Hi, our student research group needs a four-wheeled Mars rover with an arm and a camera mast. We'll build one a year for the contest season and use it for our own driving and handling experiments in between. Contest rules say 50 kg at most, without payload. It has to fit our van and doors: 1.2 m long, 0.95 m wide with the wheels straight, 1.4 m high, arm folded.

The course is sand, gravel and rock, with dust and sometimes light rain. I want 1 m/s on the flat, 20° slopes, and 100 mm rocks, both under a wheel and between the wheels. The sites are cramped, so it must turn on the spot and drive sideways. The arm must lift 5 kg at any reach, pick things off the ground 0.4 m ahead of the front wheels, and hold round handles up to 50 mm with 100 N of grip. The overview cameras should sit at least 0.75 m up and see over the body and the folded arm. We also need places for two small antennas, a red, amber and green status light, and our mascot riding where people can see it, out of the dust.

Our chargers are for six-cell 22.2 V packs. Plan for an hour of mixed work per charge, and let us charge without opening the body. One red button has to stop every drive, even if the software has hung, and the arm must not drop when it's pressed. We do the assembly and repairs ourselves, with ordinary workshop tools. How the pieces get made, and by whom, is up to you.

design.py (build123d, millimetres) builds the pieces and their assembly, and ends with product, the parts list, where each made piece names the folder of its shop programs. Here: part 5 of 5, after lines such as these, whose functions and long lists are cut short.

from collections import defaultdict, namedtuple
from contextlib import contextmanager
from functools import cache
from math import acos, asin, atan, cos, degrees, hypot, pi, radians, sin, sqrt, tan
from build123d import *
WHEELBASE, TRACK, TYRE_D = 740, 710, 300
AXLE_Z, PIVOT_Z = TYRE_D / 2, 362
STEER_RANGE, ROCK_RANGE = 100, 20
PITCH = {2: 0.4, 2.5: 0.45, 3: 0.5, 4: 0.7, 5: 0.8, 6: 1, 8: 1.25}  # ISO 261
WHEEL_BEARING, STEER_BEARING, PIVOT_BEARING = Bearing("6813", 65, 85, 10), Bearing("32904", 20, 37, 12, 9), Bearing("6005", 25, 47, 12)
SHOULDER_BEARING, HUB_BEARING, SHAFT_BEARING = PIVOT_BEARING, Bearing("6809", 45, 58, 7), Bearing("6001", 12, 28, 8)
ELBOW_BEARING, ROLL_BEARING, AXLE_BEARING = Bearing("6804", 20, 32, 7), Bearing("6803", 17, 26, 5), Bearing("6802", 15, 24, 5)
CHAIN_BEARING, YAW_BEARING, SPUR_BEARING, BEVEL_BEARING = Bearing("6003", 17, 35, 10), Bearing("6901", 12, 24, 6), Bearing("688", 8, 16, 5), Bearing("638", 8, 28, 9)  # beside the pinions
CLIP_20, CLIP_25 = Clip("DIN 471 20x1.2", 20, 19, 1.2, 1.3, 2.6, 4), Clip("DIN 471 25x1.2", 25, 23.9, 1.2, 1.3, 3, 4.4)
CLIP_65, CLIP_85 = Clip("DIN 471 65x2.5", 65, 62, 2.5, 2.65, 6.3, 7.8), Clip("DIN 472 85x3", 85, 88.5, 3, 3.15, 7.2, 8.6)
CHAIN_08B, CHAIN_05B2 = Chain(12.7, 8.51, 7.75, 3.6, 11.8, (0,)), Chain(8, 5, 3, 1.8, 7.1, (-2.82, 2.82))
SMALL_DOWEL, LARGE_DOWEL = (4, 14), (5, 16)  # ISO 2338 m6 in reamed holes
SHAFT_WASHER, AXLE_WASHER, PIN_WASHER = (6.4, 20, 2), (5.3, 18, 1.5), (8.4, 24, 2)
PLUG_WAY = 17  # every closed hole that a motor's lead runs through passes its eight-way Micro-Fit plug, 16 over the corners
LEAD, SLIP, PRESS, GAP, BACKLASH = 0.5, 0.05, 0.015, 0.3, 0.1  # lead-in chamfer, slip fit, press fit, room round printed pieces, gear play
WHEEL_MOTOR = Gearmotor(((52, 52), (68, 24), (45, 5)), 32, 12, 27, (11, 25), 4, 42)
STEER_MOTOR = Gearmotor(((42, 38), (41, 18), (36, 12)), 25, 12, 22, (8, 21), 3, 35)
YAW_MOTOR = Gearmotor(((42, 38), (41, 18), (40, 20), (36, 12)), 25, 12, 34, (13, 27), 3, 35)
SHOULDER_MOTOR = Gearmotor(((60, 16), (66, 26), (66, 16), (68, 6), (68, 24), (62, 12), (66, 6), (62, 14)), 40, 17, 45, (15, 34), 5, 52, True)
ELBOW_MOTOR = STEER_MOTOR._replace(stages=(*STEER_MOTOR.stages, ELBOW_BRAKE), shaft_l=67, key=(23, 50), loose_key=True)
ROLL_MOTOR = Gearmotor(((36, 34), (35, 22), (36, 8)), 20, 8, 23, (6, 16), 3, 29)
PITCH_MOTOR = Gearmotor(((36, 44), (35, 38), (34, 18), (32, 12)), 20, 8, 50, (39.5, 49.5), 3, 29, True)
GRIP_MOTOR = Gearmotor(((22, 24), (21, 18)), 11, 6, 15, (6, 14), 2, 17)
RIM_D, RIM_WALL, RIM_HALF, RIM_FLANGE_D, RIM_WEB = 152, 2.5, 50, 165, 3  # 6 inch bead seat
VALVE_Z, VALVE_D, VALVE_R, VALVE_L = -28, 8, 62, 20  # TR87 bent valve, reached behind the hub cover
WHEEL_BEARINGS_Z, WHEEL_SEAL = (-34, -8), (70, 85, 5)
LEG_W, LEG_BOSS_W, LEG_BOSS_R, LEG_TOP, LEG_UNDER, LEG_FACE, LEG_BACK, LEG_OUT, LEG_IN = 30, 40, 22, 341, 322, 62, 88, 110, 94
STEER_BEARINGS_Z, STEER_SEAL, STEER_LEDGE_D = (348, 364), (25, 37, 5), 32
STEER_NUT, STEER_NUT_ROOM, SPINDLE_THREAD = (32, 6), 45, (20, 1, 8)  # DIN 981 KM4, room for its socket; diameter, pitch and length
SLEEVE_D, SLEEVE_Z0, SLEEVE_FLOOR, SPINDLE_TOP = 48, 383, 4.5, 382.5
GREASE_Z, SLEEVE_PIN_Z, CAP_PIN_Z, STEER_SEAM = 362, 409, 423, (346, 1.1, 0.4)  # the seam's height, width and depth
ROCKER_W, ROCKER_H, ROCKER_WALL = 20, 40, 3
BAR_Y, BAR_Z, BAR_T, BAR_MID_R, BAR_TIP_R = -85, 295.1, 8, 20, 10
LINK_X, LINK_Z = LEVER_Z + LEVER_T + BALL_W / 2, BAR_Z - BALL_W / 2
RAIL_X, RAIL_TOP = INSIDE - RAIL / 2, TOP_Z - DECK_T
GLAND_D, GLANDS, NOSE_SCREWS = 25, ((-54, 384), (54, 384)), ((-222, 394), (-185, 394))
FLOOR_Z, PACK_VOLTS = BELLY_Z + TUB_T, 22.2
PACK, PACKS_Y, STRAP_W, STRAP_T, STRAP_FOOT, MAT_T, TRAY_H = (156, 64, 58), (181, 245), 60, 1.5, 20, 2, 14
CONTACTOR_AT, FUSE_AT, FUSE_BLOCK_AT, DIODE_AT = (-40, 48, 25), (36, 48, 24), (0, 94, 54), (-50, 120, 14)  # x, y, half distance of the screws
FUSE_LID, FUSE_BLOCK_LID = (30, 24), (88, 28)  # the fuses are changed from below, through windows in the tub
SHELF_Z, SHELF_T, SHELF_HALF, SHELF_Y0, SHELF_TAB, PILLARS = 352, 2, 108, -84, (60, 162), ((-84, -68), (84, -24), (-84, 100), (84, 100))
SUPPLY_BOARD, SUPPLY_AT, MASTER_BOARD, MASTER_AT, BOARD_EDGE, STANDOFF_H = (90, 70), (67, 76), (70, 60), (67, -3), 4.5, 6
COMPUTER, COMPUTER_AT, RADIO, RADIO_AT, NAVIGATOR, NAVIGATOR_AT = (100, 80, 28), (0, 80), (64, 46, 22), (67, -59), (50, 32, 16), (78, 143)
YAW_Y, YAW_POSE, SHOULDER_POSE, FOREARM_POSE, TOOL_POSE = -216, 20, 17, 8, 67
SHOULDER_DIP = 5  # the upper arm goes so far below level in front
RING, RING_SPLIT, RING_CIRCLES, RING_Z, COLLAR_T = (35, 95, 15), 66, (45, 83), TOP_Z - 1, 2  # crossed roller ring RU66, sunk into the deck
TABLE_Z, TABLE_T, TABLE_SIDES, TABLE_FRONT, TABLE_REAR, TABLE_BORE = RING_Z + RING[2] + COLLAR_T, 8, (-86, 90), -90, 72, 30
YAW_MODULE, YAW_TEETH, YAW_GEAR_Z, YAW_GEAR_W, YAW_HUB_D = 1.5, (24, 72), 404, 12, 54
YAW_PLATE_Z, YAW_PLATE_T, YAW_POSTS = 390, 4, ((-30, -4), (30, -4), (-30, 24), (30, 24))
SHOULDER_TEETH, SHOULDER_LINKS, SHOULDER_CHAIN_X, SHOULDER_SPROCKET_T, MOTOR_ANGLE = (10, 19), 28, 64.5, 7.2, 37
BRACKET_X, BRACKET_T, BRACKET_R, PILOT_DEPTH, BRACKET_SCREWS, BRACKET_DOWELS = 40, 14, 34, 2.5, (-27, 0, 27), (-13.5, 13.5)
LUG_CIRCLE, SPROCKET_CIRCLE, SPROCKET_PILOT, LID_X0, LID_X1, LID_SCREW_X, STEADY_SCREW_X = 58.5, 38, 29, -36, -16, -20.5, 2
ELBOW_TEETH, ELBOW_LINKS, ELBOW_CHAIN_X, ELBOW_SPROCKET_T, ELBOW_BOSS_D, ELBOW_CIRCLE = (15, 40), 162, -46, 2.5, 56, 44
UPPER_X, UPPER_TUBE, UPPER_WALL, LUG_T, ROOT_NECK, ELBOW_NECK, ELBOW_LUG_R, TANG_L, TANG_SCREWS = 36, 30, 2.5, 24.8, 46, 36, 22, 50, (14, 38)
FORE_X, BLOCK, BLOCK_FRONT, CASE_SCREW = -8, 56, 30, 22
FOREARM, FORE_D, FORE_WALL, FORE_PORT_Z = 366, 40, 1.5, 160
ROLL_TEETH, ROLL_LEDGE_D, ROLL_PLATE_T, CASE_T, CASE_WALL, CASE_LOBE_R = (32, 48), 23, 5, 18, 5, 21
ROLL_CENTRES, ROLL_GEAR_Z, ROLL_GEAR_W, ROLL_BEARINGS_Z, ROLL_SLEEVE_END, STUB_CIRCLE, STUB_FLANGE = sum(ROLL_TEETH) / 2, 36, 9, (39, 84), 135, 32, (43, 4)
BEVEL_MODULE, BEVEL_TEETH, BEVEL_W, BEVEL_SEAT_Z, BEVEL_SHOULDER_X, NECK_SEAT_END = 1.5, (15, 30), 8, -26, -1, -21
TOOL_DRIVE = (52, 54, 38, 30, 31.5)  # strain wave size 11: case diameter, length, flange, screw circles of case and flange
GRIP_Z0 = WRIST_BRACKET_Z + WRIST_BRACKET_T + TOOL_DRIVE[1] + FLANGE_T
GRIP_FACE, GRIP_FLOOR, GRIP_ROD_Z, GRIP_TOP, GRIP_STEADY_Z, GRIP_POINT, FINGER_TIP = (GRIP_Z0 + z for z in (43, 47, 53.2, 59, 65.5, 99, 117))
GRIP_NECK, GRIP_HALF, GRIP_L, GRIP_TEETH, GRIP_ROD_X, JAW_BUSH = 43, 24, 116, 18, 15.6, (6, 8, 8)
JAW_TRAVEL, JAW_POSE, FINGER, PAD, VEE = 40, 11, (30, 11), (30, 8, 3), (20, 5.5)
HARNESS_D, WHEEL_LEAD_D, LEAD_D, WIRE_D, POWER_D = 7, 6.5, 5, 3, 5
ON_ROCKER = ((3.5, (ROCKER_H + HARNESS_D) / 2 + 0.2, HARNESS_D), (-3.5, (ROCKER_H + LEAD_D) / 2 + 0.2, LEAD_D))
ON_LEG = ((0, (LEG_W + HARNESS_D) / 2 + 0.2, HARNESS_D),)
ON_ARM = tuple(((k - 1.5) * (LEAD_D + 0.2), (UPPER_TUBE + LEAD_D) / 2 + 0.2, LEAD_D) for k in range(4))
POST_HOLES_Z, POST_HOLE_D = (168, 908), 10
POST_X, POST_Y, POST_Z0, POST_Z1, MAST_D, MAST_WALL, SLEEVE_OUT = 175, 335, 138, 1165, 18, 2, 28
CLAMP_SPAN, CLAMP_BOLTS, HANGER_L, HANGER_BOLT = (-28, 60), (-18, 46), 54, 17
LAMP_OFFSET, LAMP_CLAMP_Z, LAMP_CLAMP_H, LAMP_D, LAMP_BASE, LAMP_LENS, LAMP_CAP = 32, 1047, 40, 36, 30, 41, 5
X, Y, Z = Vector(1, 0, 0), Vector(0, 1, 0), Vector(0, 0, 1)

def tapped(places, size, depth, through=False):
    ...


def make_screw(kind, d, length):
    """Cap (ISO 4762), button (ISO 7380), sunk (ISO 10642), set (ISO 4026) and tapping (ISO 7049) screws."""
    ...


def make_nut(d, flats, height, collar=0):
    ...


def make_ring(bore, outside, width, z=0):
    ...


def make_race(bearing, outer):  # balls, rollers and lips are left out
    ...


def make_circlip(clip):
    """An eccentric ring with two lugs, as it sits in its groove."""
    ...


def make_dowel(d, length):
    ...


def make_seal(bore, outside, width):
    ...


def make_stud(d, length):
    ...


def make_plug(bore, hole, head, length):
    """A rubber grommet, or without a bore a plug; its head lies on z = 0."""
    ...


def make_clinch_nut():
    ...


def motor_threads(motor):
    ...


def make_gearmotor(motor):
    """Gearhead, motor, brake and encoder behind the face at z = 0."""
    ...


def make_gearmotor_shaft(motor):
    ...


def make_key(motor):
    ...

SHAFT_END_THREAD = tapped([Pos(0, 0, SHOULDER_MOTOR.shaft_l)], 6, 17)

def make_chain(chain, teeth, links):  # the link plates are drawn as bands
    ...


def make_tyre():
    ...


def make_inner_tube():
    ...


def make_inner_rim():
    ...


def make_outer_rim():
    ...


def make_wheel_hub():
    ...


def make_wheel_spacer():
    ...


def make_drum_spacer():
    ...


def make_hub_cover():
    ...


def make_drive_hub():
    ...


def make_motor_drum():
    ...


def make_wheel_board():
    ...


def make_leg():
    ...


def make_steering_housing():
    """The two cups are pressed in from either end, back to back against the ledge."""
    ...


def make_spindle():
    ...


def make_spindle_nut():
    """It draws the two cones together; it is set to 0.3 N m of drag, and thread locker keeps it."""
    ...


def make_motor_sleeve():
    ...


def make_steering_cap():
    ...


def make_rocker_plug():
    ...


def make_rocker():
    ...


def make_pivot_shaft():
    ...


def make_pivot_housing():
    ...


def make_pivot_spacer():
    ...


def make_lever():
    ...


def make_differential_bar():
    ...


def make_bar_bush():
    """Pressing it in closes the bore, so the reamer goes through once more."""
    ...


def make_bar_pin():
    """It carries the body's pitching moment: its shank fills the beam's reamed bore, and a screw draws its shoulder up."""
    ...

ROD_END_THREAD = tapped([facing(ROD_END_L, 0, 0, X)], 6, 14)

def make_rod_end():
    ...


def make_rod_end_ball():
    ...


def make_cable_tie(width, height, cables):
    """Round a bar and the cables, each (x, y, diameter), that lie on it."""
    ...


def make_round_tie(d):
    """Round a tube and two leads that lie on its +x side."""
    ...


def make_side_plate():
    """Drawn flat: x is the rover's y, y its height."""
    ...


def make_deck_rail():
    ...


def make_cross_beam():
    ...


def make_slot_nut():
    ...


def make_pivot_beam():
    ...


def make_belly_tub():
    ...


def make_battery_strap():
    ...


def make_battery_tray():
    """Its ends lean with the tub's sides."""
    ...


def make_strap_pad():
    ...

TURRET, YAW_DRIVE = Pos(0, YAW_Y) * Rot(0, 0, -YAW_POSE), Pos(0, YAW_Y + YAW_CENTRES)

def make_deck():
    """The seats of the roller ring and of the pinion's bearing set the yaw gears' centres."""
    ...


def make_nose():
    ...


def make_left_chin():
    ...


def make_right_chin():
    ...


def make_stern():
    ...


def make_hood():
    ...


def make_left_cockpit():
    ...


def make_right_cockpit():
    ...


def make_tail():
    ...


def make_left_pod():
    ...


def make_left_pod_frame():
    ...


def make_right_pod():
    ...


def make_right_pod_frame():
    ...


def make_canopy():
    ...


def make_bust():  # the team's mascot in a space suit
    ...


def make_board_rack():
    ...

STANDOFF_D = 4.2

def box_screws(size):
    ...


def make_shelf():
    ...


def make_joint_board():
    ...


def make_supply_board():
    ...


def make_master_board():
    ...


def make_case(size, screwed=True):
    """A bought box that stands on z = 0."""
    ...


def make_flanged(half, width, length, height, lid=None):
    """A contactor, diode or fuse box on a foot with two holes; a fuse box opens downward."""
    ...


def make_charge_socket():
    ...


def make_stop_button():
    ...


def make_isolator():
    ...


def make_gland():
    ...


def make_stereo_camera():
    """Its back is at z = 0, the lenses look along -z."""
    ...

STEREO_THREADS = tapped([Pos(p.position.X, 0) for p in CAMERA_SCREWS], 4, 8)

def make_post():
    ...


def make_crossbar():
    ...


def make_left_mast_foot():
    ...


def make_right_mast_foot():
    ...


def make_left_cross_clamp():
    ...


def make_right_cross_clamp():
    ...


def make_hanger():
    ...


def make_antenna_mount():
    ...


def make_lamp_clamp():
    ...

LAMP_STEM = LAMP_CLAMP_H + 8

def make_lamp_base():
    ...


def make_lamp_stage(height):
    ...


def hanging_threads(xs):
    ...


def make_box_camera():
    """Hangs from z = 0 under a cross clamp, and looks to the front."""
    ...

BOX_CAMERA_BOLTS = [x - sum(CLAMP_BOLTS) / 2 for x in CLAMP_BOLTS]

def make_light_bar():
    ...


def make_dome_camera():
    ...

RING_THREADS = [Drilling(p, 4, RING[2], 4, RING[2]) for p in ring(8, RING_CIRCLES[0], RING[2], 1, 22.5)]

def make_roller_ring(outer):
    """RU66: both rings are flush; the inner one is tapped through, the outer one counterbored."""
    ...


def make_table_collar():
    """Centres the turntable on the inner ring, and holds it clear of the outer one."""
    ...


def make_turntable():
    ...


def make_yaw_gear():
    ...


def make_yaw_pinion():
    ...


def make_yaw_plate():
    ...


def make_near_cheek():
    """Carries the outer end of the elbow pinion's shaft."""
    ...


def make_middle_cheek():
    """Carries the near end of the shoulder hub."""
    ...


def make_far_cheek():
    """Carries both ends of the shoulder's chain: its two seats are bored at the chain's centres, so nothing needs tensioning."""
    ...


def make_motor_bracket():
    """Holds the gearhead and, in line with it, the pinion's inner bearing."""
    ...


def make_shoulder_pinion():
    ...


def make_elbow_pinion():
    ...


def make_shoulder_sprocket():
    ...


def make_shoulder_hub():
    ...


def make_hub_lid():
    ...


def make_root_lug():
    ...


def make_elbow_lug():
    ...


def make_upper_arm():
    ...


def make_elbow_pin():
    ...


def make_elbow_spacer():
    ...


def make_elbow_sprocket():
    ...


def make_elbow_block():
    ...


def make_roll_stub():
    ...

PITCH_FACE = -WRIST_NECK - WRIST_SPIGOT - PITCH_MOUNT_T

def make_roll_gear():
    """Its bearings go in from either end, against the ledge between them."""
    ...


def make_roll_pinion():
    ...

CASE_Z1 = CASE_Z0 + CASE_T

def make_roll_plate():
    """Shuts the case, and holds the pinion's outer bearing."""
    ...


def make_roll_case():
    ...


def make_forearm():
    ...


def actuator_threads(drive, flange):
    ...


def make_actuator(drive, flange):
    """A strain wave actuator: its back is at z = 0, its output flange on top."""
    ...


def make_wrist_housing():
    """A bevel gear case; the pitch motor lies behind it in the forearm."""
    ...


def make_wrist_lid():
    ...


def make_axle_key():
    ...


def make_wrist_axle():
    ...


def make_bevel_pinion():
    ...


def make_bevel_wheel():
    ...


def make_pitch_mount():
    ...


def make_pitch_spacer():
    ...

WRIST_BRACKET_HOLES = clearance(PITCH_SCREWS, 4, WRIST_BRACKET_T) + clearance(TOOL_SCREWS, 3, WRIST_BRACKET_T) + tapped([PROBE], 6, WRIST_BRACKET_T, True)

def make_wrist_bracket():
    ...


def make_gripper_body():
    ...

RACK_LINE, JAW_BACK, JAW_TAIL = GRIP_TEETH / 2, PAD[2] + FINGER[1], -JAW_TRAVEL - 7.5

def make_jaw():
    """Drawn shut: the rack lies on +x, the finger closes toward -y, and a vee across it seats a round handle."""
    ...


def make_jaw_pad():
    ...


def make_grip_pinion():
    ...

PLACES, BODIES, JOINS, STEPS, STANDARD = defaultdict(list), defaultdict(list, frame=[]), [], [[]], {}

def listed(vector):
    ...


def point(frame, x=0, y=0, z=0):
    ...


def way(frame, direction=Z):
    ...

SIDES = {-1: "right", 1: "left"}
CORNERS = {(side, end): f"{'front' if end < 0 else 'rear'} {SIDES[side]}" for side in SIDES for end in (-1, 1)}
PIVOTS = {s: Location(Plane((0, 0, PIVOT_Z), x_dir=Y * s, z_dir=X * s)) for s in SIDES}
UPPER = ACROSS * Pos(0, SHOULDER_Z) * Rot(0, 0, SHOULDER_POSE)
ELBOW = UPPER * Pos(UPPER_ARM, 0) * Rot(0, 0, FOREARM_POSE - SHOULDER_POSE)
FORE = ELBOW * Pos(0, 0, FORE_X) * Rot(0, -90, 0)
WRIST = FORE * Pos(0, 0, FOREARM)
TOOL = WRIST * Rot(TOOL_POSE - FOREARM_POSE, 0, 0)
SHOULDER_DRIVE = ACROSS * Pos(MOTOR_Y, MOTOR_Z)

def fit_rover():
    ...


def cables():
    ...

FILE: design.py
def threads(holes):
    return [{"male": False, "d": h.thread, "pitch": PITCH[h.thread], "from": listed(h.place.position), "to": listed(point(h.place, z=-h.thread_depth))} for h in holes]


def thread(male, d, pitch, z0, z1):
    return [{"male": male, "d": d, "pitch": pitch, "from": [0, 0, z0], "to": [0, 0, z1]}]


def made(material, finish, *names, **more):
    return {name: {"folder": name.lower().replace(" ", "_"), "material": material, "finish": finish, **more} for name in names}


def bought(name, what, finish, grams=None, **more):
    return {name: {"bought": what, "finish": finish, **({"grams": grams} if grams else {}), **more}}


def drive_unit(name, what, motor, grams, shaft_grams, finish="black paint", **shaft):
    return bought(name, what, finish, grams, threads=threads(motor_threads(motor))) | bought(f"{name} shaft", what, "steel", shaft_grams, **shaft)


def actuator(name, what, drive, grams):
    return (bought(name, what, "black paint", 0.8 * grams, threads=threads(actuator_threads(drive, False)))
            | bought(f"{name} flange", what, "aluminium", 0.2 * grams, threads=threads(actuator_threads(drive, True))))


def races(kind, what, grams):
    return {k: v for part, share in (("inner", 0.35), ("outer", 0.65)) for k, v in bought(f"Bearing {kind.name} {part}", what, "steel", round(share * grams)).items()}


def sealed(kind, grams):
    return races(kind, f"ball bearing {kind.name}-2RS, {kind.bore} x {kind.outside} x {kind.width}", grams)


def hinge(name, on_body, moves, frame, axis, limits=None, **more):
    return {"name": name, "type": "hinge", "on": on_body, "moves": moves, "at": listed(frame.position), "axis": listed(way(frame, axis)), **({"range": limits} if limits else {}), **more}


def drive(joint, name, part, rated, peak, speed, brake, k=1):
    return {"joint": joint, "by": [f"{name}-{k}", f"{name} {part}-{k}"], "rated": rated, "peak": peak, "speed": speed, "brake": brake}


ALU, SHEET, STAINLESS, ALLOY = "aluminium 6061-T6", "aluminium 5052-H32", "stainless steel 303", "alloy steel 42CrMo4"
ENCODER = "multi-turn absolute encoder RS-485"
PIECES = {
    **made(ALU, "aluminium", "Inner rim", "Outer rim", "Wheel hub", "Wheel spacer", "Drum spacer", "Hub cover", "Motor drum", "Leg", "Steering housing", "Motor sleeve",
           "Rocker plug", "Rocker", "Pivot shaft", "Pivot housing", "Pivot spacer", "Lever", "Deck rail", "Pivot beam", "Deck", "Yaw plate", "Table collar", "Near cheek",
           "Elbow lug", "Upper arm", "Elbow spacer", "Elbow block", "Roll plate", "Roll case", "Forearm", "Pitch mount", "Pitch spacer", "Wrist lid"),
    **made(ALU, "white paint", "Side plate"),
    **made(ALU, "#e8641b paint", "Turntable"),
    **made(ALU, "black anodised", "Steering cap", "Motor bracket", "Middle cheek", "Far cheek", "Shoulder hub", "Hub lid", "Root lug", "Post", "Crossbar"),
    **made("aluminium 6063-T6", "aluminium", "Cross beam"),
    **made("aluminium 7075-T6", "aluminium", "Drive hub", "Differential bar", "Roll gear", "Elbow sprocket"),
    **made("aluminium 7075-T6", "grey anodised", "Yaw gear", "Jaw"),
    **made(SHEET, "aluminium", "Battery strap", "Shelf"),
    **made(SHEET, "aluminium", "Wrist bracket", threads=threads(WRIST_BRACKET_HOLES[-1:])),
    **made(SHEET, "#3a3a3e paint", "Belly tub"),
    **made(STAINLESS, "stainless steel", "Elbow pin", "Roll stub"),
    **made(ALLOY, "blackened steel", "Yaw pinion", "Roll pinion", "Grip pinion", "Shoulder sprocket", "Bar pin", "Wrist axle"),  # from quenched and tempered bar
    **made(ALLOY, "blackened steel", "Spindle", threads=thread(True, *SPINDLE_THREAD[:2], SPINDLE_TOP, SPINDLE_TOP - SPINDLE_THREAD[2])),
    **made("phosphor bronze", "bronze", "Bar bush"),
    **made("rubber NR", "black rubber", "Jaw pad", "Strap pad"),
    **made("PA12", "black plastic", "Nose", "Left cockpit", "Right cockpit", "Board rack", "Battery tray", "Left mast foot", "Right mast foot", "Left cross clamp", "Right cross clamp", "Hanger", "Antenna mount"),
    **made("PA12", "#3a3a3e plastic", "Left chin", "Right chin", "Stern"),
    **made("PA12", "white plastic", "Hood", "Tail", "Left pod", "Right pod", "Gripper body"),
    **made("PA12", "#b9bcc0 plastic", "Wrist housing"),
    **made("PA12", "#efe3cf plastic", "Bust"),
    **made("PA12", "#f0701e plastic", "Left pod frame", "Right pod frame", "Lamp clamp"),
    **made("FR4", "black", "Wheel board"), **made("FR4", "green", "Joint board", "Supply board", "Master board"),
    **bought("Tyre", "knobby tyre 300 x 116 for a 6 inch rim", "black rubber", 1130, material="rubber NR"),
    **bought("Inner tube", "butyl inner tube for a 6 inch rim, bent valve TR87", "black rubber", 170, material="rubber"),
    **drive_unit("Wheel gearmotor", "flat DC motor 24 V 130 W with 52 mm planetary gearhead 71:1, brake and encoder", WHEEL_MOTOR, 880, 40),
    **drive_unit("Steering gearmotor", f"flat DC motor 24 V 50 W with 42 mm planetary gearhead 139:1 and {ENCODER}", STEER_MOTOR, 440, 30),
    **drive_unit("Yaw gearmotor", f"flat DC motor 24 V 50 W with 42 mm planetary gearhead 139:1, spring-applied brake and {ENCODER}", YAW_MOTOR, 540, 40),
    **drive_unit("Shoulder gearmotor", f"DC motor 24 V 60 W with 62 mm planetary gearhead 546:1, brake and {ENCODER}", SHOULDER_MOTOR, 1450, 95, threads=threads(SHAFT_END_THREAD)),
    **drive_unit("Elbow gearmotor", f"flat DC motor 24 V 30 W with 42 mm planetary gearhead 353:1, long shaft, brake and {ENCODER}", ELBOW_MOTOR, 470, 65),
    **drive_unit("Roll gearmotor", f"DC motor 24 V 20 W with 36 mm planetary gearhead 264:1, brake and {ENCODER}", ROLL_MOTOR, 290, 15),
    **drive_unit("Pitch gearmotor", f"DC motor 24 V 20 W with 36 mm planetary gearhead 264:1, long shaft, brake and {ENCODER}", PITCH_MOTOR, 400, 25),
    **drive_unit("Grip gearmotor", f"DC motor 24 V 5 W with 22 mm planetary gearhead 370:1, brake and {ENCODER}", GRIP_MOTOR, 85, 6),
    **actuator("Tool actuator", f"DC strain wave actuator size 11, 24 V 15 W, 100:1, with brake and {ENCODER}", TOOL_DRIVE, 380),
    **bought("Bevel pinion", "hardened steel bevel gear, module 1.5, 15 teeth, bore 8 with keyway", "steel"),
    **bought("Bevel wheel", "hardened steel bevel gear, module 1.5, 30 teeth, bore 15 with keyway", "steel"),
    **sealed(WHEEL_BEARING, 126), **races(STEER_BEARING, "tapered roller bearing 32904, 20 x 37 x 12", 56),
    **sealed(HUB_BEARING, 40), **sealed(BEVEL_BEARING, 29),
    **sealed(PIVOT_BEARING, 80), **sealed(CHAIN_BEARING, 39), **sealed(SHAFT_BEARING, 22), **sealed(YAW_BEARING, 11),
    **sealed(ELBOW_BEARING, 18), **sealed(ROLL_BEARING, 8), **sealed(AXLE_BEARING, 7), **sealed(SPUR_BEARING, 4),
    **bought("Roller ring outer", "crossed roller bearing RU66, 35 x 95 x 15", "steel", 390),
    **bought("Roller ring inner", "crossed roller bearing RU66, 35 x 95 x 15", "steel", 230, threads=threads(RING_THREADS)),
    **{f"Circlip {c.seat}": {"bought": f"circlip {c.name}", "finish": "blackened steel", "material": "spring steel", "flexible": True} for c in (CLIP_20, CLIP_25, CLIP_65, CLIP_85)},
    **bought("Wheel seal", "shaft seal 70 x 85 x 5", "black rubber", material="rubber NBR"), **bought("Steering seal", "shaft seal 25 x 37 x 5", "black rubber", material="rubber NBR"),
    **bought("Shoulder chain", "roller chain 08B-1, 28 links", "steel", 245), **bought("Elbow chain", "roller chain 05B-2, 162 links", "steel", 430),
    **bought("Shoulder pinion", "sprocket 08B-1, 10 hardened teeth, bore 17 with keyway", "steel", 90), **bought("Elbow pinion", "sprocket 05B-2, 15 teeth, bore 12 with keyway", "steel", 150),
    **{f"{name} key": {"bought": f"parallel key DIN 6885 {w} x {w}", "finish": "steel"} for name, w in (("Shoulder", 5), ("Elbow", 4), ("Pitch", 2))},
    **bought("Axle key", "parallel key DIN 6885 A 5 x 5 x 14", "steel"),
    **bought("Rod end", "rod end M6, wide ball", "steel", 20, threads=threads(ROD_END_THREAD)), **bought("Rod end ball", "rod end M6, wide ball", "steel", 7),
    **bought("Spindle nut", "lock nut DIN 981 KM4, M20 x 1", "steel", threads=thread(False, *SPINDLE_THREAD[:2], 0, STEER_NUT[1])),
    **bought("Yaw post", "spacer 8 x 4.3 x 24", "aluminium"),
    **{name: {"bought": "washer {} x {} x {}".format(*size), "finish": "steel"} for name, size in (("Shaft washer", SHAFT_WASHER), ("Axle washer", AXLE_WASHER), ("Pin washer", PIN_WASHER))},
    **bought("Slot nut", "slot nut M4 for slot 6", "zinc steel", threads=thread(False, 4, 0.7, -1.8, -5.6)),
    **bought("Jaw rod", "hardened and ground steel rod 6 h6 x 116", "steel"), **bought("Jaw bush", "PTFE-lined wrapped bush 6 x 8 x 8", "bronze"),
    **{name: {"bought": f"ribbed rubber {name.split()[1].replace('grommet', 'slit grommet')} for a {hole} mm hole", "finish": "black rubber", "material": "rubber EPDM"}
       for name, hole in (("Cap grommet", PLUG_WAY), ("Post grommet", POST_HOLE_D), ("Forearm grommet", PLUG_WAY), ("Turntable grommet", TABLE_BORE),
                          ("Tube plug", MAST_D - 2 * MAST_WALL), ("Spindle plug", STEER_MOTOR.shaft))},
    **bought("Gland", "cable gland M25 x 1.5 with a slit seal for two cables", "black plastic", 15, threads=thread(True, GLAND_D, 1.5, 0, -10)),
    **bought("Gland nut", "lock nut M25 x 1.5, nylon", "black plastic", 3, threads=thread(False, GLAND_D, 1.5, 0, 5)),
    **bought("Panel nut", "panel nut M22 x 1.5", "black plastic", 3, threads=thread(False, 22, 1.5, 0, 5)),
    **bought("Lamp nut", "lock nut M16 x 1.5, nylon", "black plastic", 2, threads=thread(False, 16, 1.5, 0, 5)),
    **{name: {"bought": "cable tie 4 x 200", "finish": "black plastic", "material": "PA6", "flexible": True} for name in ("Rocker tie", "Leg tie", "Arm tie", "Forearm tie", "Tool tie")},
    **bought("Battery", "lithium polymer battery 22.2 V 10 Ah, six cells, with balancing protection board, thermistor and XT90 plug", "#2a56b0 plastic", 1200),
    **bought("Contactor", "DC contactor 80 A, 24 V coil with diode", "black plastic", 150), **bought("Return diode", "Schottky diode module 100 V 60 A, insulated base", "black plastic", 30),
    **bought("Main fuse", "sealed panel fuse box with snap lid, two blade fuses 30 A and one 15 A on a common stud", "black plastic", 45),
    **bought("Fuse block", "sealed panel fuse block with snap lid, seven ways of 15 A and one of 7.5 A on its own stud, return bar and bus terminals", "black plastic", 140),
    **bought("Charge socket", "keyed two-pole charge socket 22 mm, 25 A, IP67", "black plastic", 20, threads=thread(True, 22, 1.5, 0, -14)),
    **bought("Stop button", "emergency stop button 22 mm, latching, 1 NC, 24 V 3 A", "#c0281e plastic", 50, threads=thread(True, 22, 1.5, 0, -14)),
    **bought("Isolator", "battery isolator switch 48 V 100 A", "#c0281e plastic", 90, threads=thread(True, 22, 1.5, -3, 14)),
    **bought("Computer", "embedded computer 12 V 15 W in a finned case", "black paint", 300, threads=threads(tapped(box_screws(COMPUTER), 3, 7))),
    **bought("Radio", "2.4 GHz network radio 12 V 6 W", "white plastic", 80, threads=threads(tapped(box_screws(RADIO), 3, 7))),
    **bought("Navigation unit", "satellite receiver and inertial unit 5 V 1 W", "#c0281e paint", 35, threads=threads(tapped(box_screws(NAVIGATOR), 3, 7))),
    **bought("Stereo camera", "stereo depth camera, USB 5 V 2 W", "#2c2c2c paint", 140, threads=threads(STEREO_THREADS)),
    **bought("Box camera", "network camera 12 V 2 W", "#2c2c2c plastic", 80, threads=threads(hanging_threads(BOX_CAMERA_BOLTS))),
    **bought("Light bar", "LED light bar 12 V 18 W, six lamps", "#2c2c2c paint", 170, threads=threads(hanging_threads((-HANGER_BOLT, HANGER_BOLT)))),
    **bought("Dome camera", "pan-tilt network camera 12 V 5 W", "white plastic", 190, threads=threads(hanging_threads((-HANGER_BOLT, HANGER_BOLT)))),
    **bought("Lamp base", "LED stack light 12 V 3 W, three stages", "black plastic", 40, threads=thread(True, 16, 1.5, 0, -LAMP_STEM)),
    **{name: {"bought": "LED stack light 12 V 3 W, three stages", "finish": f"{colour} plastic", "grams": grams}
       for name, colour, grams in (("Green lens", "#12a565", 20), ("Amber lens", "#f08a12", 20), ("Red lens", "#d8182a", 20), ("Lamp cap", "black", 5))},
    **bought("Canopy", "acrylic cloche 208 x 250", "clear", material="acrylic"),
    **{name: {"bought": what} for name, what in (("Lock nut M4", "ISO10511 M4"), ("Lock nut M6", "ISO7040 M6"), ("Thin nut M6", "ISO4035 M6"),
                                                 ("Clinch nut M4", "CLINCH M4"), ("Standoff M3x8", "STANDOFF M3x8"), ("Insert M4", "INSERT M4x8"), ("Short insert M4", "INSERT M4x4"),
                                                 ("Link rod", "ROD M6x45"), ("Shaft stud", "ROD M6x45"), ("Probe", "ROD M6x80"))},
}

if __name__ == "__main__":
    fit_rover()
    assembly = Compound(children=[
        *[at * make_side_plate() for at in PLACES["Side plate"]],  # Side plate
        *[at * make_deck_rail() for at in PLACES["Deck rail"]],  # Deck rail
        *[at * make_pivot_housing() for at in PLACES["Pivot housing"]],  # Pivot housing
        *[at * make_pivot_spacer() for at in PLACES["Pivot spacer"]],  # Pivot spacer
        *[at * make_pivot_beam() for at in PLACES["Pivot beam"]],  # Pivot beam
        *[at * make_cross_beam() for at in PLACES["Cross beam"]],  # Cross beam
        *[at * make_right_mast_foot() for at in PLACES["Right mast foot"]],  # Right mast foot
        *[at * make_left_mast_foot() for at in PLACES["Left mast foot"]],  # Left mast foot
        *[at * make_stern() for at in PLACES["Stern"]],  # Stern
        *[at * make_belly_tub() for at in PLACES["Belly tub"]],  # Belly tub
        *[at * make_rocker() for at in PLACES["Rocker"]],  # Rocker
        *[at * make_pivot_shaft() for at in PLACES["Pivot shaft"]],  # Pivot shaft
        *[at * make_lever() for at in PLACES["Lever"]],  # Lever
        *[at * make_differential_bar() for at in PLACES["Differential bar"]],  # Differential bar
        *[at * make_bar_bush() for at in PLACES["Bar bush"]],  # Bar bush
        *[at * make_bar_pin() for at in PLACES["Bar pin"]],  # Bar pin
        *[at * make_right_chin() for at in PLACES["Right chin"]],  # Right chin
        *[at * make_left_chin() for at in PLACES["Left chin"]],  # Left chin
        *[at * make_steering_housing() for at in PLACES["Steering housing"]],  # Steering housing
        *[at * make_spindle() for at in PLACES["Spindle"]],  # Spindle
        *[at * make_motor_sleeve() for at in PLACES["Motor sleeve"]],  # Motor sleeve
        *[at * make_steering_cap() for at in PLACES["Steering cap"]],  # Steering cap
        *[at * make_rocker_plug() for at in PLACES["Rocker plug"]],  # Rocker plug
        *[at * make_leg() for at in PLACES["Leg"]],  # Leg
        *[at * make_motor_drum() for at in PLACES["Motor drum"]],  # Motor drum
        *[at * make_wheel_board() for at in PLACES["Wheel board"]],  # Wheel board
        *[at * make_wheel_hub() for at in PLACES["Wheel hub"]],  # Wheel hub
        *[at * make_wheel_spacer() for at in PLACES["Wheel spacer"]],  # Wheel spacer
        *[at * make_drum_spacer() for at in PLACES["Drum spacer"]],  # Drum spacer
        *[at * make_outer_rim() for at in PLACES["Outer rim"]],  # Outer rim
        *[at * make_inner_rim() for at in PLACES["Inner rim"]],  # Inner rim
        *[at * make_drive_hub() for at in PLACES["Drive hub"]],  # Drive hub
        *[at * make_hub_cover() for at in PLACES["Hub cover"]],  # Hub cover
        *[at * make_battery_tray() for at in PLACES["Battery tray"]],  # Battery tray
        *[at * make_battery_strap() for at in PLACES["Battery strap"]],  # Battery strap
        *[at * make_strap_pad() for at in PLACES["Strap pad"]],  # Strap pad
        *[at * make_board_rack() for at in PLACES["Board rack"]],  # Board rack
        *[at * make_joint_board() for at in PLACES["Joint board"]],  # Joint board
        *[at * make_shelf() for at in PLACES["Shelf"]],  # Shelf
        *[at * make_supply_board() for at in PLACES["Supply board"]],  # Supply board
        *[at * make_master_board() for at in PLACES["Master board"]],  # Master board
        *[at * make_deck() for at in PLACES["Deck"]],  # Deck
        *[at * make_turntable() for at in PLACES["Turntable"]],  # Turntable
        *[at * make_table_collar() for at in PLACES["Table collar"]],  # Table collar
        *[at * make_middle_cheek() for at in PLACES["Middle cheek"]],  # Middle cheek
        *[at * make_far_cheek() for at in PLACES["Far cheek"]],  # Far cheek
        *[at * make_motor_bracket() for at in PLACES["Motor bracket"]],  # Motor bracket
        *[at * make_shoulder_hub() for at in PLACES["Shoulder hub"]],  # Shoulder hub
        *[at * make_root_lug() for at in PLACES["Root lug"]],  # Root lug
        *[at * make_shoulder_sprocket() for at in PLACES["Shoulder sprocket"]],  # Shoulder sprocket
        *[at * make_hub_lid() for at in PLACES["Hub lid"]],  # Hub lid
        *[at * make_upper_arm() for at in PLACES["Upper arm"]],  # Upper arm
        *[at * make_elbow_lug() for at in PLACES["Elbow lug"]],  # Elbow lug
        *[at * make_elbow_pin() for at in PLACES["Elbow pin"]],  # Elbow pin
        *[at * make_elbow_block() for at in PLACES["Elbow block"]],  # Elbow block
        *[at * make_elbow_spacer() for at in PLACES["Elbow spacer"]],  # Elbow spacer
        *[at * make_roll_stub() for at in PLACES["Roll stub"]],  # Roll stub
        *[at * make_roll_plate() for at in PLACES["Roll plate"]],  # Roll plate
        *[at * make_roll_gear() for at in PLACES["Roll gear"]],  # Roll gear
        *[at * make_roll_case() for at in PLACES["Roll case"]],  # Roll case
        *[at * make_roll_pinion() for at in PLACES["Roll pinion"]],  # Roll pinion
        *[at * make_forearm() for at in PLACES["Forearm"]],  # Forearm
        *[at * make_wrist_housing() for at in PLACES["Wrist housing"]],  # Wrist housing
        *[at * make_pitch_mount() for at in PLACES["Pitch mount"]],  # Pitch mount
        *[at * make_pitch_spacer() for at in PLACES["Pitch spacer"]],  # Pitch spacer
        *[at * make_wrist_axle() for at in PLACES["Wrist axle"]],  # Wrist axle
        *[at * make_wrist_lid() for at in PLACES["Wrist lid"]],  # Wrist lid
        *[at * make_wrist_bracket() for at in PLACES["Wrist bracket"]],  # Wrist bracket
        *[at * make_gripper_body() for at in PLACES["Gripper body"]],  # Gripper body
        *[at * make_grip_pinion() for at in PLACES["Grip pinion"]],  # Grip pinion
        *[at * make_jaw() for at in PLACES["Jaw"]],  # Jaw
        *[at * make_jaw_pad() for at in PLACES["Jaw pad"]],  # Jaw pad
        *[at * make_elbow_sprocket() for at in PLACES["Elbow sprocket"]],  # Elbow sprocket
        *[at * make_near_cheek() for at in PLACES["Near cheek"]],  # Near cheek
        *[at * make_yaw_gear() for at in PLACES["Yaw gear"]],  # Yaw gear
        *[at * make_yaw_plate() for at in PLACES["Yaw plate"]],  # Yaw plate
        *[at * make_yaw_pinion() for at in PLACES["Yaw pinion"]],  # Yaw pinion
        *[at * make_nose() for at in PLACES["Nose"]],  # Nose
        *[at * make_hood() for at in PLACES["Hood"]],  # Hood
        *[at * make_right_pod() for at in PLACES["Right pod"]],  # Right pod
        *[at * make_right_pod_frame() for at in PLACES["Right pod frame"]],  # Right pod frame
        *[at * make_left_pod() for at in PLACES["Left pod"]],  # Left pod
        *[at * make_left_pod_frame() for at in PLACES["Left pod frame"]],  # Left pod frame
        *[at * make_right_cockpit() for at in PLACES["Right cockpit"]],  # Right cockpit
        *[at * make_left_cockpit() for at in PLACES["Left cockpit"]],  # Left cockpit
        *[at * make_bust() for at in PLACES["Bust"]],  # Bust
        *[at * make_tail() for at in PLACES["Tail"]],  # Tail
        *[at * make_post() for at in PLACES["Post"]],  # Post
        *[at * make_antenna_mount() for at in PLACES["Antenna mount"]],  # Antenna mount
        *[at * make_crossbar() for at in PLACES["Crossbar"]],  # Crossbar
        *[at * make_hanger() for at in PLACES["Hanger"]],  # Hanger
        *[at * make_right_cross_clamp() for at in PLACES["Right cross clamp"]],  # Right cross clamp
        *[at * make_left_cross_clamp() for at in PLACES["Left cross clamp"]],  # Left cross clamp
        *[at * make_lamp_clamp() for at in PLACES["Lamp clamp"]],  # Lamp clamp
        *[at * make_race(PIVOT_BEARING, False) for at in PLACES["Bearing 6005 inner"]],  # Bearing 6005 inner
        *[at * make_race(PIVOT_BEARING, True) for at in PLACES["Bearing 6005 outer"]],  # Bearing 6005 outer
        *[at * make_gland() for at in PLACES["Gland"]],  # Gland
        *[at * make_nut(GLAND_D, 32, 5) for at in PLACES["Gland nut"]],  # Gland nut
        *[at * make_slot_nut() for at in PLACES["Slot nut"]],  # Slot nut
        *[at * make_stop_button() for at in PLACES["Stop button"]],  # Stop button
        *[at * make_nut(22, 28, 5) for at in PLACES["Panel nut"]],  # Panel nut
        *[at * make_isolator() for at in PLACES["Isolator"]],  # Isolator
        *[at * make_charge_socket() for at in PLACES["Charge socket"]],  # Charge socket
        *[at * make_clinch_nut() for at in PLACES["Clinch nut M4"]],  # Clinch nut M4
        *[at * make_flanged(CONTACTOR_AT[2], 38, 38, 42) for at in PLACES["Contactor"]],  # Contactor
        *[at * make_flanged(FUSE_AT[2], 30, 36, 20, FUSE_LID) for at in PLACES["Main fuse"]],  # Main fuse
        *[at * make_flanged(FUSE_BLOCK_AT[2], 34, 94, 24, FUSE_BLOCK_LID) for at in PLACES["Fuse block"]],  # Fuse block
        *[at * make_flanged(DIODE_AT[2], 14, 18, 12) for at in PLACES["Return diode"]],  # Return diode
        *[at * make_nut(6, 10, 5.2, 1.8) for at in PLACES["Lock nut M6"]],  # Lock nut M6
        *[at * make_circlip(CLIP_25) for at in PLACES["Circlip 25"]],  # Circlip 25
        *[at * make_ring(*PIN_WASHER) for at in PLACES["Pin washer"]],  # Pin washer
        *[at * make_stud(6, 45) for at in PLACES["Link rod"]],  # Link rod
        *[at * make_nut(6, 10, 3) for at in PLACES["Thin nut M6"]],  # Thin nut M6
        *[at * make_rod_end() for at in PLACES["Rod end"]],  # Rod end
        *[at * make_rod_end_ball() for at in PLACES["Rod end ball"]],  # Rod end ball
        *[at * make_race(STEER_BEARING, False) for at in PLACES["Bearing 32904 inner"]],  # Bearing 32904 inner
        *[at * make_race(STEER_BEARING, True) for at in PLACES["Bearing 32904 outer"]],  # Bearing 32904 outer
        *[at * make_circlip(CLIP_20) for at in PLACES["Circlip 20"]],  # Circlip 20

        *[at * make_spindle_nut() for at in PLACES["Spindle nut"]],  # Spindle nut
        *[at * make_plug(0, STEER_MOTOR.shaft, 18, 5) for at in PLACES["Spindle plug"]],  # Spindle plug
        *[at * make_seal(*STEER_SEAL) for at in PLACES["Steering seal"]],  # Steering seal
        *[at * make_gearmotor(STEER_MOTOR) for at in PLACES["Steering gearmotor"]],  # Steering gearmotor
        *[at * make_gearmotor_shaft(STEER_MOTOR) for at in PLACES["Steering gearmotor shaft"]],  # Steering gearmotor shaft
        *[at * make_plug(LEAD_D + 0.3, PLUG_WAY, PLUG_WAY + 2, 3) for at in PLACES["Cap grommet"]],  # Cap grommet
        *[at * make_gearmotor(WHEEL_MOTOR) for at in PLACES["Wheel gearmotor"]],  # Wheel gearmotor
        *[at * make_gearmotor_shaft(WHEEL_MOTOR) for at in PLACES["Wheel gearmotor shaft"]],  # Wheel gearmotor shaft
        *[at * make_race(WHEEL_BEARING, False) for at in PLACES["Bearing 6813 inner"]],  # Bearing 6813 inner
        *[at * make_race(WHEEL_BEARING, True) for at in PLACES["Bearing 6813 outer"]],  # Bearing 6813 outer
        *[at * make_circlip(CLIP_85) for at in PLACES["Circlip 85"]],  # Circlip 85
        *[at * make_seal(*WHEEL_SEAL) for at in PLACES["Wheel seal"]],  # Wheel seal
        *[at * make_tyre() for at in PLACES["Tyre"]],  # Tyre
        *[at * make_inner_tube() for at in PLACES["Inner tube"]],  # Inner tube
        *[at * make_circlip(CLIP_65) for at in PLACES["Circlip 65"]],  # Circlip 65
        *[at * make_cable_tie(ROCKER_W, ROCKER_H, ON_ROCKER) for at in PLACES["Rocker tie"]],  # Rocker tie
        *[at * make_cable_tie(LEG_OUT - LEG_IN, LEG_W, ON_LEG) for at in PLACES["Leg tie"]],  # Leg tie
        *[at * make_case(PACK, False) for at in PLACES["Battery"]],  # Battery
        *[at * make_ring(3, STANDOFF_D, SHELF_T + STANDOFF_H) for at in PLACES["Standoff M3x8"]],  # Standoff M3x8
        *[at * make_case(COMPUTER) for at in PLACES["Computer"]],  # Computer
        *[at * make_case(RADIO) for at in PLACES["Radio"]],  # Radio
        *[at * make_case(NAVIGATOR) for at in PLACES["Navigation unit"]],  # Navigation unit
        *[at * make_roller_ring(True) for at in PLACES["Roller ring outer"]],  # Roller ring outer
        *[at * make_roller_ring(False) for at in PLACES["Roller ring inner"]],  # Roller ring inner
        *[at * make_plug(26, TABLE_BORE, 34, TABLE_T) for at in PLACES["Turntable grommet"]],  # Turntable grommet
        *[at * make_race(HUB_BEARING, False) for at in PLACES["Bearing 6809 inner"]],  # Bearing 6809 inner
        *[at * make_race(HUB_BEARING, True) for at in PLACES["Bearing 6809 outer"]],  # Bearing 6809 outer
        *[at * make_race(CHAIN_BEARING, False) for at in PLACES["Bearing 6003 inner"]],  # Bearing 6003 inner
        *[at * make_race(CHAIN_BEARING, True) for at in PLACES["Bearing 6003 outer"]],  # Bearing 6003 outer
        *[at * make_race(YAW_BEARING, False) for at in PLACES["Bearing 6901 inner"]],  # Bearing 6901 inner
        *[at * make_race(YAW_BEARING, True) for at in PLACES["Bearing 6901 outer"]],  # Bearing 6901 outer
        *[at * make_dowel(*SMALL_DOWEL) for at in PLACES["Dowel 4x14"]],  # Dowel 4x14
        *[at * make_dowel(*LARGE_DOWEL) for at in PLACES["Dowel 5x16"]],  # Dowel 5x16
        *[at * make_gearmotor(SHOULDER_MOTOR) for at in PLACES["Shoulder gearmotor"]],  # Shoulder gearmotor
        *[at * make_gearmotor_shaft(SHOULDER_MOTOR) for at in PLACES["Shoulder gearmotor shaft"]],  # Shoulder gearmotor shaft
        *[at * make_key(SHOULDER_MOTOR) for at in PLACES["Shoulder key"]],  # Shoulder key
        *[at * make_shoulder_pinion() for at in PLACES["Shoulder pinion"]],  # Shoulder pinion
        *[at * make_stud(6, 45) for at in PLACES["Shaft stud"]],  # Shaft stud
        *[at * make_ring(*SHAFT_WASHER) for at in PLACES["Shaft washer"]],  # Shaft washer
        *[at * make_gearmotor(ELBOW_MOTOR) for at in PLACES["Elbow gearmotor"]],  # Elbow gearmotor
        *[at * make_gearmotor_shaft(ELBOW_MOTOR) for at in PLACES["Elbow gearmotor shaft"]],  # Elbow gearmotor shaft
        *[at * make_race(SHAFT_BEARING, False) for at in PLACES["Bearing 6001 inner"]],  # Bearing 6001 inner
        *[at * make_race(SHAFT_BEARING, True) for at in PLACES["Bearing 6001 outer"]],  # Bearing 6001 outer
        *[at * make_key(ELBOW_MOTOR) for at in PLACES["Elbow key"]],  # Elbow key
        *[at * make_elbow_pinion() for at in PLACES["Elbow pinion"]],  # Elbow pinion
        *[at * make_race(ELBOW_BEARING, False) for at in PLACES["Bearing 6804 inner"]],  # Bearing 6804 inner
        *[at * make_race(ELBOW_BEARING, True) for at in PLACES["Bearing 6804 outer"]],  # Bearing 6804 outer
        *[at * make_race(ROLL_BEARING, False) for at in PLACES["Bearing 6803 inner"]],  # Bearing 6803 inner
        *[at * make_race(ROLL_BEARING, True) for at in PLACES["Bearing 6803 outer"]],  # Bearing 6803 outer
        *[at * make_gearmotor(ROLL_MOTOR) for at in PLACES["Roll gearmotor"]],  # Roll gearmotor
        *[at * make_gearmotor_shaft(ROLL_MOTOR) for at in PLACES["Roll gearmotor shaft"]],  # Roll gearmotor shaft
        *[at * make_plug(LEAD_D + 0.3, PLUG_WAY, PLUG_WAY + 2, 4) for at in PLACES["Forearm grommet"]],  # Forearm grommet
        *[at * make_race(SPUR_BEARING, False) for at in PLACES["Bearing 688 inner"]],  # Bearing 688 inner
        *[at * make_race(SPUR_BEARING, True) for at in PLACES["Bearing 688 outer"]],  # Bearing 688 outer
        *[at * make_race(BEVEL_BEARING, False) for at in PLACES["Bearing 638 inner"]],  # Bearing 638 inner
        *[at * make_race(BEVEL_BEARING, True) for at in PLACES["Bearing 638 outer"]],  # Bearing 638 outer
        *[at * make_race(AXLE_BEARING, False) for at in PLACES["Bearing 6802 inner"]],  # Bearing 6802 inner
        *[at * make_race(AXLE_BEARING, True) for at in PLACES["Bearing 6802 outer"]],  # Bearing 6802 outer
        *[at * make_gearmotor(PITCH_MOTOR) for at in PLACES["Pitch gearmotor"]],  # Pitch gearmotor
        *[at * make_gearmotor_shaft(PITCH_MOTOR) for at in PLACES["Pitch gearmotor shaft"]],  # Pitch gearmotor shaft
        *[at * make_key(PITCH_MOTOR) for at in PLACES["Pitch key"]],  # Pitch key
        *[at * make_bevel_pinion() for at in PLACES["Bevel pinion"]],  # Bevel pinion
        *[at * make_bevel_wheel() for at in PLACES["Bevel wheel"]],  # Bevel wheel
        *[at * make_axle_key() for at in PLACES["Axle key"]],  # Axle key
        *[at * make_ring(*AXLE_WASHER) for at in PLACES["Axle washer"]],  # Axle washer
        *[at * make_ring(4, 5, 4, -4) for at in PLACES["Short insert M4"]],  # Short insert M4
        *[at * make_round_tie(FORE_D) for at in PLACES["Forearm tie"]],  # Forearm tie
        *[at * make_round_tie(TOOL_DRIVE[0]) for at in PLACES["Tool tie"]],  # Tool tie
        *[at * make_actuator(TOOL_DRIVE, False) for at in PLACES["Tool actuator"]],  # Tool actuator
        *[at * make_actuator(TOOL_DRIVE, True) for at in PLACES["Tool actuator flange"]],  # Tool actuator flange
        *[at * make_gearmotor(GRIP_MOTOR) for at in PLACES["Grip gearmotor"]],  # Grip gearmotor
        *[at * make_gearmotor_shaft(GRIP_MOTOR) for at in PLACES["Grip gearmotor shaft"]],  # Grip gearmotor shaft
        *[at * make_stud(JAW_BUSH[0], GRIP_L) for at in PLACES["Jaw rod"]],  # Jaw rod
        *[at * make_ring(JAW_BUSH[0] + SLIP, *JAW_BUSH[1:]) for at in PLACES["Jaw bush"]],  # Jaw bush
        *[at * make_stud(6, 80) for at in PLACES["Probe"]],  # Probe
        *[at * make_cable_tie(UPPER_TUBE, UPPER_TUBE, ON_ARM) for at in PLACES["Arm tie"]],  # Arm tie
        *[at * make_chain(CHAIN_05B2, ELBOW_TEETH, ELBOW_LINKS) for at in PLACES["Elbow chain"]],  # Elbow chain
        *[at * make_chain(CHAIN_08B, SHOULDER_TEETH, SHOULDER_LINKS) for at in PLACES["Shoulder chain"]],  # Shoulder chain
        *[at * make_ring(4.3, 8, RAIL_TOP - YAW_PLATE_Z - YAW_PLATE_T) for at in PLACES["Yaw post"]],  # Yaw post
        *[at * make_gearmotor(YAW_MOTOR) for at in PLACES["Yaw gearmotor"]],  # Yaw gearmotor
        *[at * make_gearmotor_shaft(YAW_MOTOR) for at in PLACES["Yaw gearmotor shaft"]],  # Yaw gearmotor shaft
        *[at * make_stereo_camera() for at in PLACES["Stereo camera"]],  # Stereo camera
        *[at * make_ring(4, 5, 8, -8) for at in PLACES["Insert M4"]],  # Insert M4
        *[at * make_canopy() for at in PLACES["Canopy"]],  # Canopy
        *[at * make_nut(4, 7, 3.2, 1.8) for at in PLACES["Lock nut M4"]],  # Lock nut M4
        *[at * make_box_camera() for at in PLACES["Box camera"]],  # Box camera
        *[at * make_light_bar() for at in PLACES["Light bar"]],  # Light bar
        *[at * make_dome_camera() for at in PLACES["Dome camera"]],  # Dome camera
        *[at * make_lamp_base() for at in PLACES["Lamp base"]],  # Lamp base
        *[at * make_lamp_stage(LAMP_LENS) for at in PLACES["Green lens"]],  # Green lens
        *[at * make_lamp_stage(LAMP_LENS) for at in PLACES["Amber lens"]],  # Amber lens
        *[at * make_lamp_stage(LAMP_LENS) for at in PLACES["Red lens"]],  # Red lens
        *[at * make_lamp_stage(LAMP_CAP) for at in PLACES["Lamp cap"]],  # Lamp cap
        *[at * make_nut(16, 20, 5) for at in PLACES["Lamp nut"]],  # Lamp nut
        *[at * make_plug(7.5, POST_HOLE_D, 12, 4) for at in PLACES["Post grommet"]],  # Post grommet
        *[at * make_plug(0, MAST_D - 2 * MAST_WALL, MAST_D, 10) for at in PLACES["Tube plug"]],  # Tube plug
        *[at * make_screw("button", 3, 6) for at in PLACES["Button screw M3x6"]],  # Button screw M3x6
        *[at * make_screw("button", 3, 8) for at in PLACES["Button screw M3x8"]],  # Button screw M3x8
        *[at * make_screw("button", 3, 10) for at in PLACES["Button screw M3x10"]],  # Button screw M3x10
        *[at * make_screw("button", 3, 12) for at in PLACES["Button screw M3x12"]],  # Button screw M3x12
        *[at * make_screw("button", 3, 25) for at in PLACES["Button screw M3x25"]],  # Button screw M3x25
        *[at * make_screw("button", 4, 5) for at in PLACES["Button screw M4x5"]],  # Button screw M4x5
        *[at * make_screw("button", 4, 6) for at in PLACES["Button screw M4x6"]],  # Button screw M4x6
        *[at * make_screw("button", 4, 8) for at in PLACES["Button screw M4x8"]],  # Button screw M4x8
        *[at * make_screw("button", 4, 10) for at in PLACES["Button screw M4x10"]],  # Button screw M4x10
        *[at * make_screw("button", 4, 12) for at in PLACES["Button screw M4x12"]],  # Button screw M4x12
        *[at * make_screw("button", 4, 35) for at in PLACES["Button screw M4x35"]],  # Button screw M4x35
        *[at * make_screw("button", 4, 40) for at in PLACES["Button screw M4x40"]],  # Button screw M4x40
        *[at * make_screw("button", 5, 8) for at in PLACES["Button screw M5x8"]],  # Button screw M5x8
        *[at * make_screw("button", 5, 10) for at in PLACES["Button screw M5x10"]],  # Button screw M5x10
        *[at * make_screw("button", 5, 12) for at in PLACES["Button screw M5x12"]],  # Button screw M5x12
        *[at * make_screw("button", 5, 16) for at in PLACES["Button screw M5x16"]],  # Button screw M5x16
        *[at * make_screw("button", 6, 16) for at in PLACES["Button screw M6x16"]],  # Button screw M6x16
        *[at * make_screw("button", 6, 25) for at in PLACES["Button screw M6x25"]],  # Button screw M6x25
        *[at * make_screw("button", 6, 30) for at in PLACES["Button screw M6x30"]],  # Button screw M6x30
        *[at * make_screw("button", 8, 16) for at in PLACES["Button screw M8x16"]],  # Button screw M8x16
        *[at * make_screw("cap", 2, 6) for at in PLACES["Cap screw M2x6"]],  # Cap screw M2x6
        *[at * make_screw("cap", 2.5, 6) for at in PLACES["Cap screw M2.5x6"]],  # Cap screw M2.5x6
        *[at * make_screw("cap", 3, 8) for at in PLACES["Cap screw M3x8"]],  # Cap screw M3x8
        *[at * make_screw("cap", 3, 10) for at in PLACES["Cap screw M3x10"]],  # Cap screw M3x10
        *[at * make_screw("cap", 4, 10) for at in PLACES["Cap screw M4x10"]],  # Cap screw M4x10
        *[at * make_screw("cap", 4, 12) for at in PLACES["Cap screw M4x12"]],  # Cap screw M4x12
        *[at * make_screw("cap", 4, 14) for at in PLACES["Cap screw M4x14"]],  # Cap screw M4x14
        *[at * make_screw("cap", 4, 16) for at in PLACES["Cap screw M4x16"]],  # Cap screw M4x16
        *[at * make_screw("cap", 4, 20) for at in PLACES["Cap screw M4x20"]],  # Cap screw M4x20
        *[at * make_screw("cap", 4, 25) for at in PLACES["Cap screw M4x25"]],  # Cap screw M4x25
        *[at * make_screw("cap", 4, 30) for at in PLACES["Cap screw M4x30"]],  # Cap screw M4x30
        *[at * make_screw("cap", 4, 35) for at in PLACES["Cap screw M4x35"]],  # Cap screw M4x35
        *[at * make_screw("cap", 5, 14) for at in PLACES["Cap screw M5x14"]],  # Cap screw M5x14
        *[at * make_screw("cap", 5, 25) for at in PLACES["Cap screw M5x25"]],  # Cap screw M5x25
        *[at * make_screw("cap", 5, 80) for at in PLACES["Cap screw M5x80"]],  # Cap screw M5x80
        *[at * make_screw("cap", 6, 12) for at in PLACES["Cap screw M6x12"]],  # Cap screw M6x12
        *[at * make_screw("cap", 6, 35) for at in PLACES["Cap screw M6x35"]],  # Cap screw M6x35
        *[at * make_screw("cap", 6, 50) for at in PLACES["Cap screw M6x50"]],  # Cap screw M6x50
        *[at * make_screw("set", 3, 3) for at in PLACES["Set screw M3x3"]],  # Set screw M3x3
        *[at * make_screw("set", 4, 4) for at in PLACES["Set screw M4x4"]],  # Set screw M4x4
        *[at * make_screw("set", 4, 8) for at in PLACES["Set screw M4x8"]],  # Set screw M4x8
        *[at * make_screw("sunk", 3, 10) for at in PLACES["Sunk screw M3x10"]],  # Sunk screw M3x10
        *[at * make_screw("sunk", 3, 16) for at in PLACES["Sunk screw M3x16"]],  # Sunk screw M3x16
        *[at * make_screw("sunk", 4, 12) for at in PLACES["Sunk screw M4x12"]],  # Sunk screw M4x12
        *[at * make_screw("sunk", 5, 16) for at in PLACES["Sunk screw M5x16"]],  # Sunk screw M5x16
        *[at * make_screw("sunk", 5, 20) for at in PLACES["Sunk screw M5x20"]],  # Sunk screw M5x20
        *[at * make_screw("sunk", 5, 25) for at in PLACES["Sunk screw M5x25"]],  # Sunk screw M5x25
        *[at * make_screw("tapping", 3.5, 13) for at in PLACES["Tapping screw 3.5x13"]],  # Tapping screw 3.5x13
    ])

    legs = [(k, corner, Pos(side * TRACK / 2, end * WHEELBASE / 2, AXLE_Z), side) for k, ((side, end), corner) in enumerate(CORNERS.items(), 1)]
    per_mm, pitch_down = degrees(1 / RACK_LINE), TOOL_POSE - FOREARM_POSE
    raised = {"shoulder": 80, "wrist pitch": 20}
    unfolded = raised | {"elbow": 60}
    product = {
        "name": "Four-wheeled Mars rover with arm and mast",
        "yearly": 1,
        "pieces": PIECES | STANDARD,
        "bodies": BODIES,
        "joins": JOINS,
        "joints": [
            hinge("right rocker", "frame", "right rocker", PIVOTS[-1] * Pos(0, 0, 160), -Z, [-ROCK_RANGE, ROCK_RANGE], holds_by="load"),  # the ground under the wheels sets it
            hinge("left rocker", "frame", "left rocker", PIVOTS[1] * Pos(0, 0, 160), Z),
            hinge("differential", "frame", "bar", Pos(0, BAR_Y, BAR_Z + BAR_T / 2), Z),
            *({"name": f"{n} link", "type": "ball", "on": f"{n} rocker", "moves": f"{n} link", "at": [s * LINK_X, 0, LINK_Z], "axis": [0, 1, 0]} for s, n in SIDES.items()),
            *(hinge(f"{corner} steering", f"{SIDES[side]} rocker", f"{corner} leg", hub * Pos(0, 0, GREASE_Z - AXLE_Z), Z, [-STEER_RANGE, STEER_RANGE]) for _, corner, hub, side in legs),
            *(hinge(f"{corner} wheel", f"{corner} leg", f"{corner} wheel", hub, X) for _, corner, hub, _ in legs),
            hinge("yaw", "frame", "turret", TURRET * Pos(0, 0, RING_Z + RING[2] / 2), Z, [YAW_POSE - 170, YAW_POSE + 170], after={"shoulder": 80}),
            hinge("yaw motor", "frame", "yaw motor", YAW_DRIVE * Pos(0, 0, YAW_PLATE_Z), Z),
            hinge("shoulder", "turret", "upper arm", UPPER, Z, [0, 180 + SHOULDER_DIP - SHOULDER_POSE]),
            hinge("shoulder motor", "turret", "shoulder motor", SHOULDER_DRIVE * Pos(0, 0, BRACKET_X), Z),
            hinge("elbow", "upper arm", "elbow", ELBOW * Pos(0, 0, FORE_X), -Z, [0, 160], after=raised),
            hinge("elbow motor", "upper arm", "elbow motor", UPPER * Pos(0, 0, LID_X1), -Z),
            hinge("forearm roll", "elbow", "forearm", FORE * Pos(0, 0, 60), Z, [-170, 170], after=unfolded),
            hinge("roll motor", "elbow", "roll motor", FORE * Pos(0, ROLL_CENTRES, CASE_Z1), Z),
            hinge("wrist pitch", "forearm", "wrist", WRIST, X, [-90 - pitch_down, 90 - pitch_down], after={"shoulder": 80, "elbow": 60}),
            hinge("pitch motor", "forearm", "pitch motor", WRIST * Pos(0, 0, PITCH_FACE), Z),
            hinge("tool roll", "wrist", "hand", TOOL * Pos(0, 0, GRIP_Z0 - 5), Z, [-180, 180], after=unfolded),
            hinge("grip", "hand", "grip pinion", TOOL * Pos(0, 0, GRIP_FACE), Z, [-JAW_POSE * per_mm, (JAW_TRAVEL - JAW_POSE) * per_mm], after=unfolded),
            *({"name": f"jaw {k}", "type": "slide", "on": "hand", "moves": f"jaw {k}", "at": listed(point(TOOL, s * GRIP_ROD_X, 0, GRIP_ROD_Z)), "axis": listed(way(TOOL, Y * s)),
               "range": [-JAW_POSE, JAW_TRAVEL - JAW_POSE]} for k, s in ((1, 1), (2, -1))),
        ],
        "loops": [{"between": [f"{n} link", "bar"], "type": "ball", "at": [s * LINK_X, BAR_Y, LINK_Z], "axis": [0, 0, 1]} for s, n in SIDES.items()],
        "stops": [{"joint": "right rocker", "at": a, "between": ["Differential bar-1", "Side plate-1"]} for a in (-ROCK_RANGE, ROCK_RANGE)],
        "couples": [
            {"follows": "yaw motor", "drive": "yaw", "ratio": -YAW_TEETH[1] / YAW_TEETH[0], "between": ["Yaw pinion-1", "Yaw gear-1"]},
            {"follows": "shoulder motor", "drive": "shoulder", "between": ["Shoulder pinion-1", "Shoulder sprocket-1"], "belt": "Shoulder chain-1"},
            {"follows": "elbow motor", "drive": "elbow", "between": ["Elbow pinion-1", "Elbow sprocket-1"], "belt": "Elbow chain-1"},
            {"follows": "roll motor", "drive": "forearm roll", "ratio": -ROLL_TEETH[1] / ROLL_TEETH[0], "between": ["Roll pinion-1", "Roll gear-1"]},
            {"follows": "pitch motor", "drive": "wrist pitch", "ratio": -BEVEL_TEETH[1] / BEVEL_TEETH[0], "between": ["Bevel pinion-1", "Bevel wheel-1"]},
            *({"follows": f"jaw {k}", "drive": "grip", "ratio": 1 / per_mm, "between": [f"Jaw-{k}", "Grip pinion-1"]} for k in (1, 2)),
        ],
        "drives": [
            *(drive(f"{corner} wheel", "Wheel gearmotor", "shaft", 12, 25, 420, True, k) for k, corner, *_ in legs),
            *(drive(f"{corner} steering", "Steering gearmotor", "shaft", 15, 20, 120, False, k) for k, corner, *_ in legs),
            drive("yaw", "Yaw gearmotor", "shaft", 42, 56, 40, True),
            drive("shoulder", "Shoulder gearmotor", "shaft", 95, 130, 15, True),
            drive("elbow", "Elbow gearmotor", "shaft", 38, 55, 20, True),
            drive("forearm roll", "Roll gearmotor", "shaft", 11.5, 16, 45, True),
            drive("wrist pitch", "Pitch gearmotor", "shaft", 12, 18, 45, True),
            drive("tool roll", "Tool actuator", "flange", 5, 8, 60, True),
            drive("grip", "Grip gearmotor", "shaft", 2.8, 3, 50, True),
        ],
        "tools": [{"on": "Gripper body-1", "at": listed(point(TOOL, z=GRIP_POINT)), "payload_kg": 5}],
        "rolls": {"along": [0, -1, 0], "wheels": [[f"{corner} wheel", f"Tyre-{k}"] for k, corner, *_ in legs]},
        "tolerances": {"together": [["Shoulder hub", "Root lug"], ["Shoulder hub", "Shoulder sprocket"], ["Elbow block", "Elbow sprocket"],
                                    ["Turntable", "Motor bracket"], ["Turntable", "Middle cheek"]]},
        "cables": cables(),
        "order": STEPS[0],
        "show": [
            {"move": {"roll": 500, "shoulder": 45, "wrist pitch": 20}, "seconds": 1.2},
            {"move": {"shoulder": 85, "elbow": 60, **{f"{corner} steering": 44 * side * end for (side, end), corner in CORNERS.items()}}, "seconds": 1.2},
            {"move": {"yaw": YAW_POSE, "shoulder": 159, "elbow": 77, "wrist pitch": -pitch_down, "grip": 180, "tool roll": 90}, "seconds": 1.5},
            {"move": {"grip": -30}, "seconds": 0.5},
            {"move": {"shoulder": 95, "elbow": 110, "yaw": 70, "forearm roll": 90, "wrist pitch": 10, **{f"{corner} steering": 0 for corner in CORNERS.values()}}, "seconds": 1.5},
            {"move": {"roll": 900}, "seconds": 1},
        ],
        "spec": {
            "grams": 48000,
            "volts": PACK_VOLTS,
            "work": [{"drive": "grip", "by": "motor", "out": "jaw 1", "travel": JAW_TRAVEL, "newtons": 100, "rated": 2800}],
            "flows": [{"of": "air", "bar": 1, "in": listed(point(PLACES["Inner tube"][0], 0, VALVE_R, VALVE_Z - VALVE_L + 2)), "out": listed(point(PLACES["Inner tube"][0], 0, RIM_D / 2 + 20)), "bore": 2}],  # filling a tyre
        },
    }
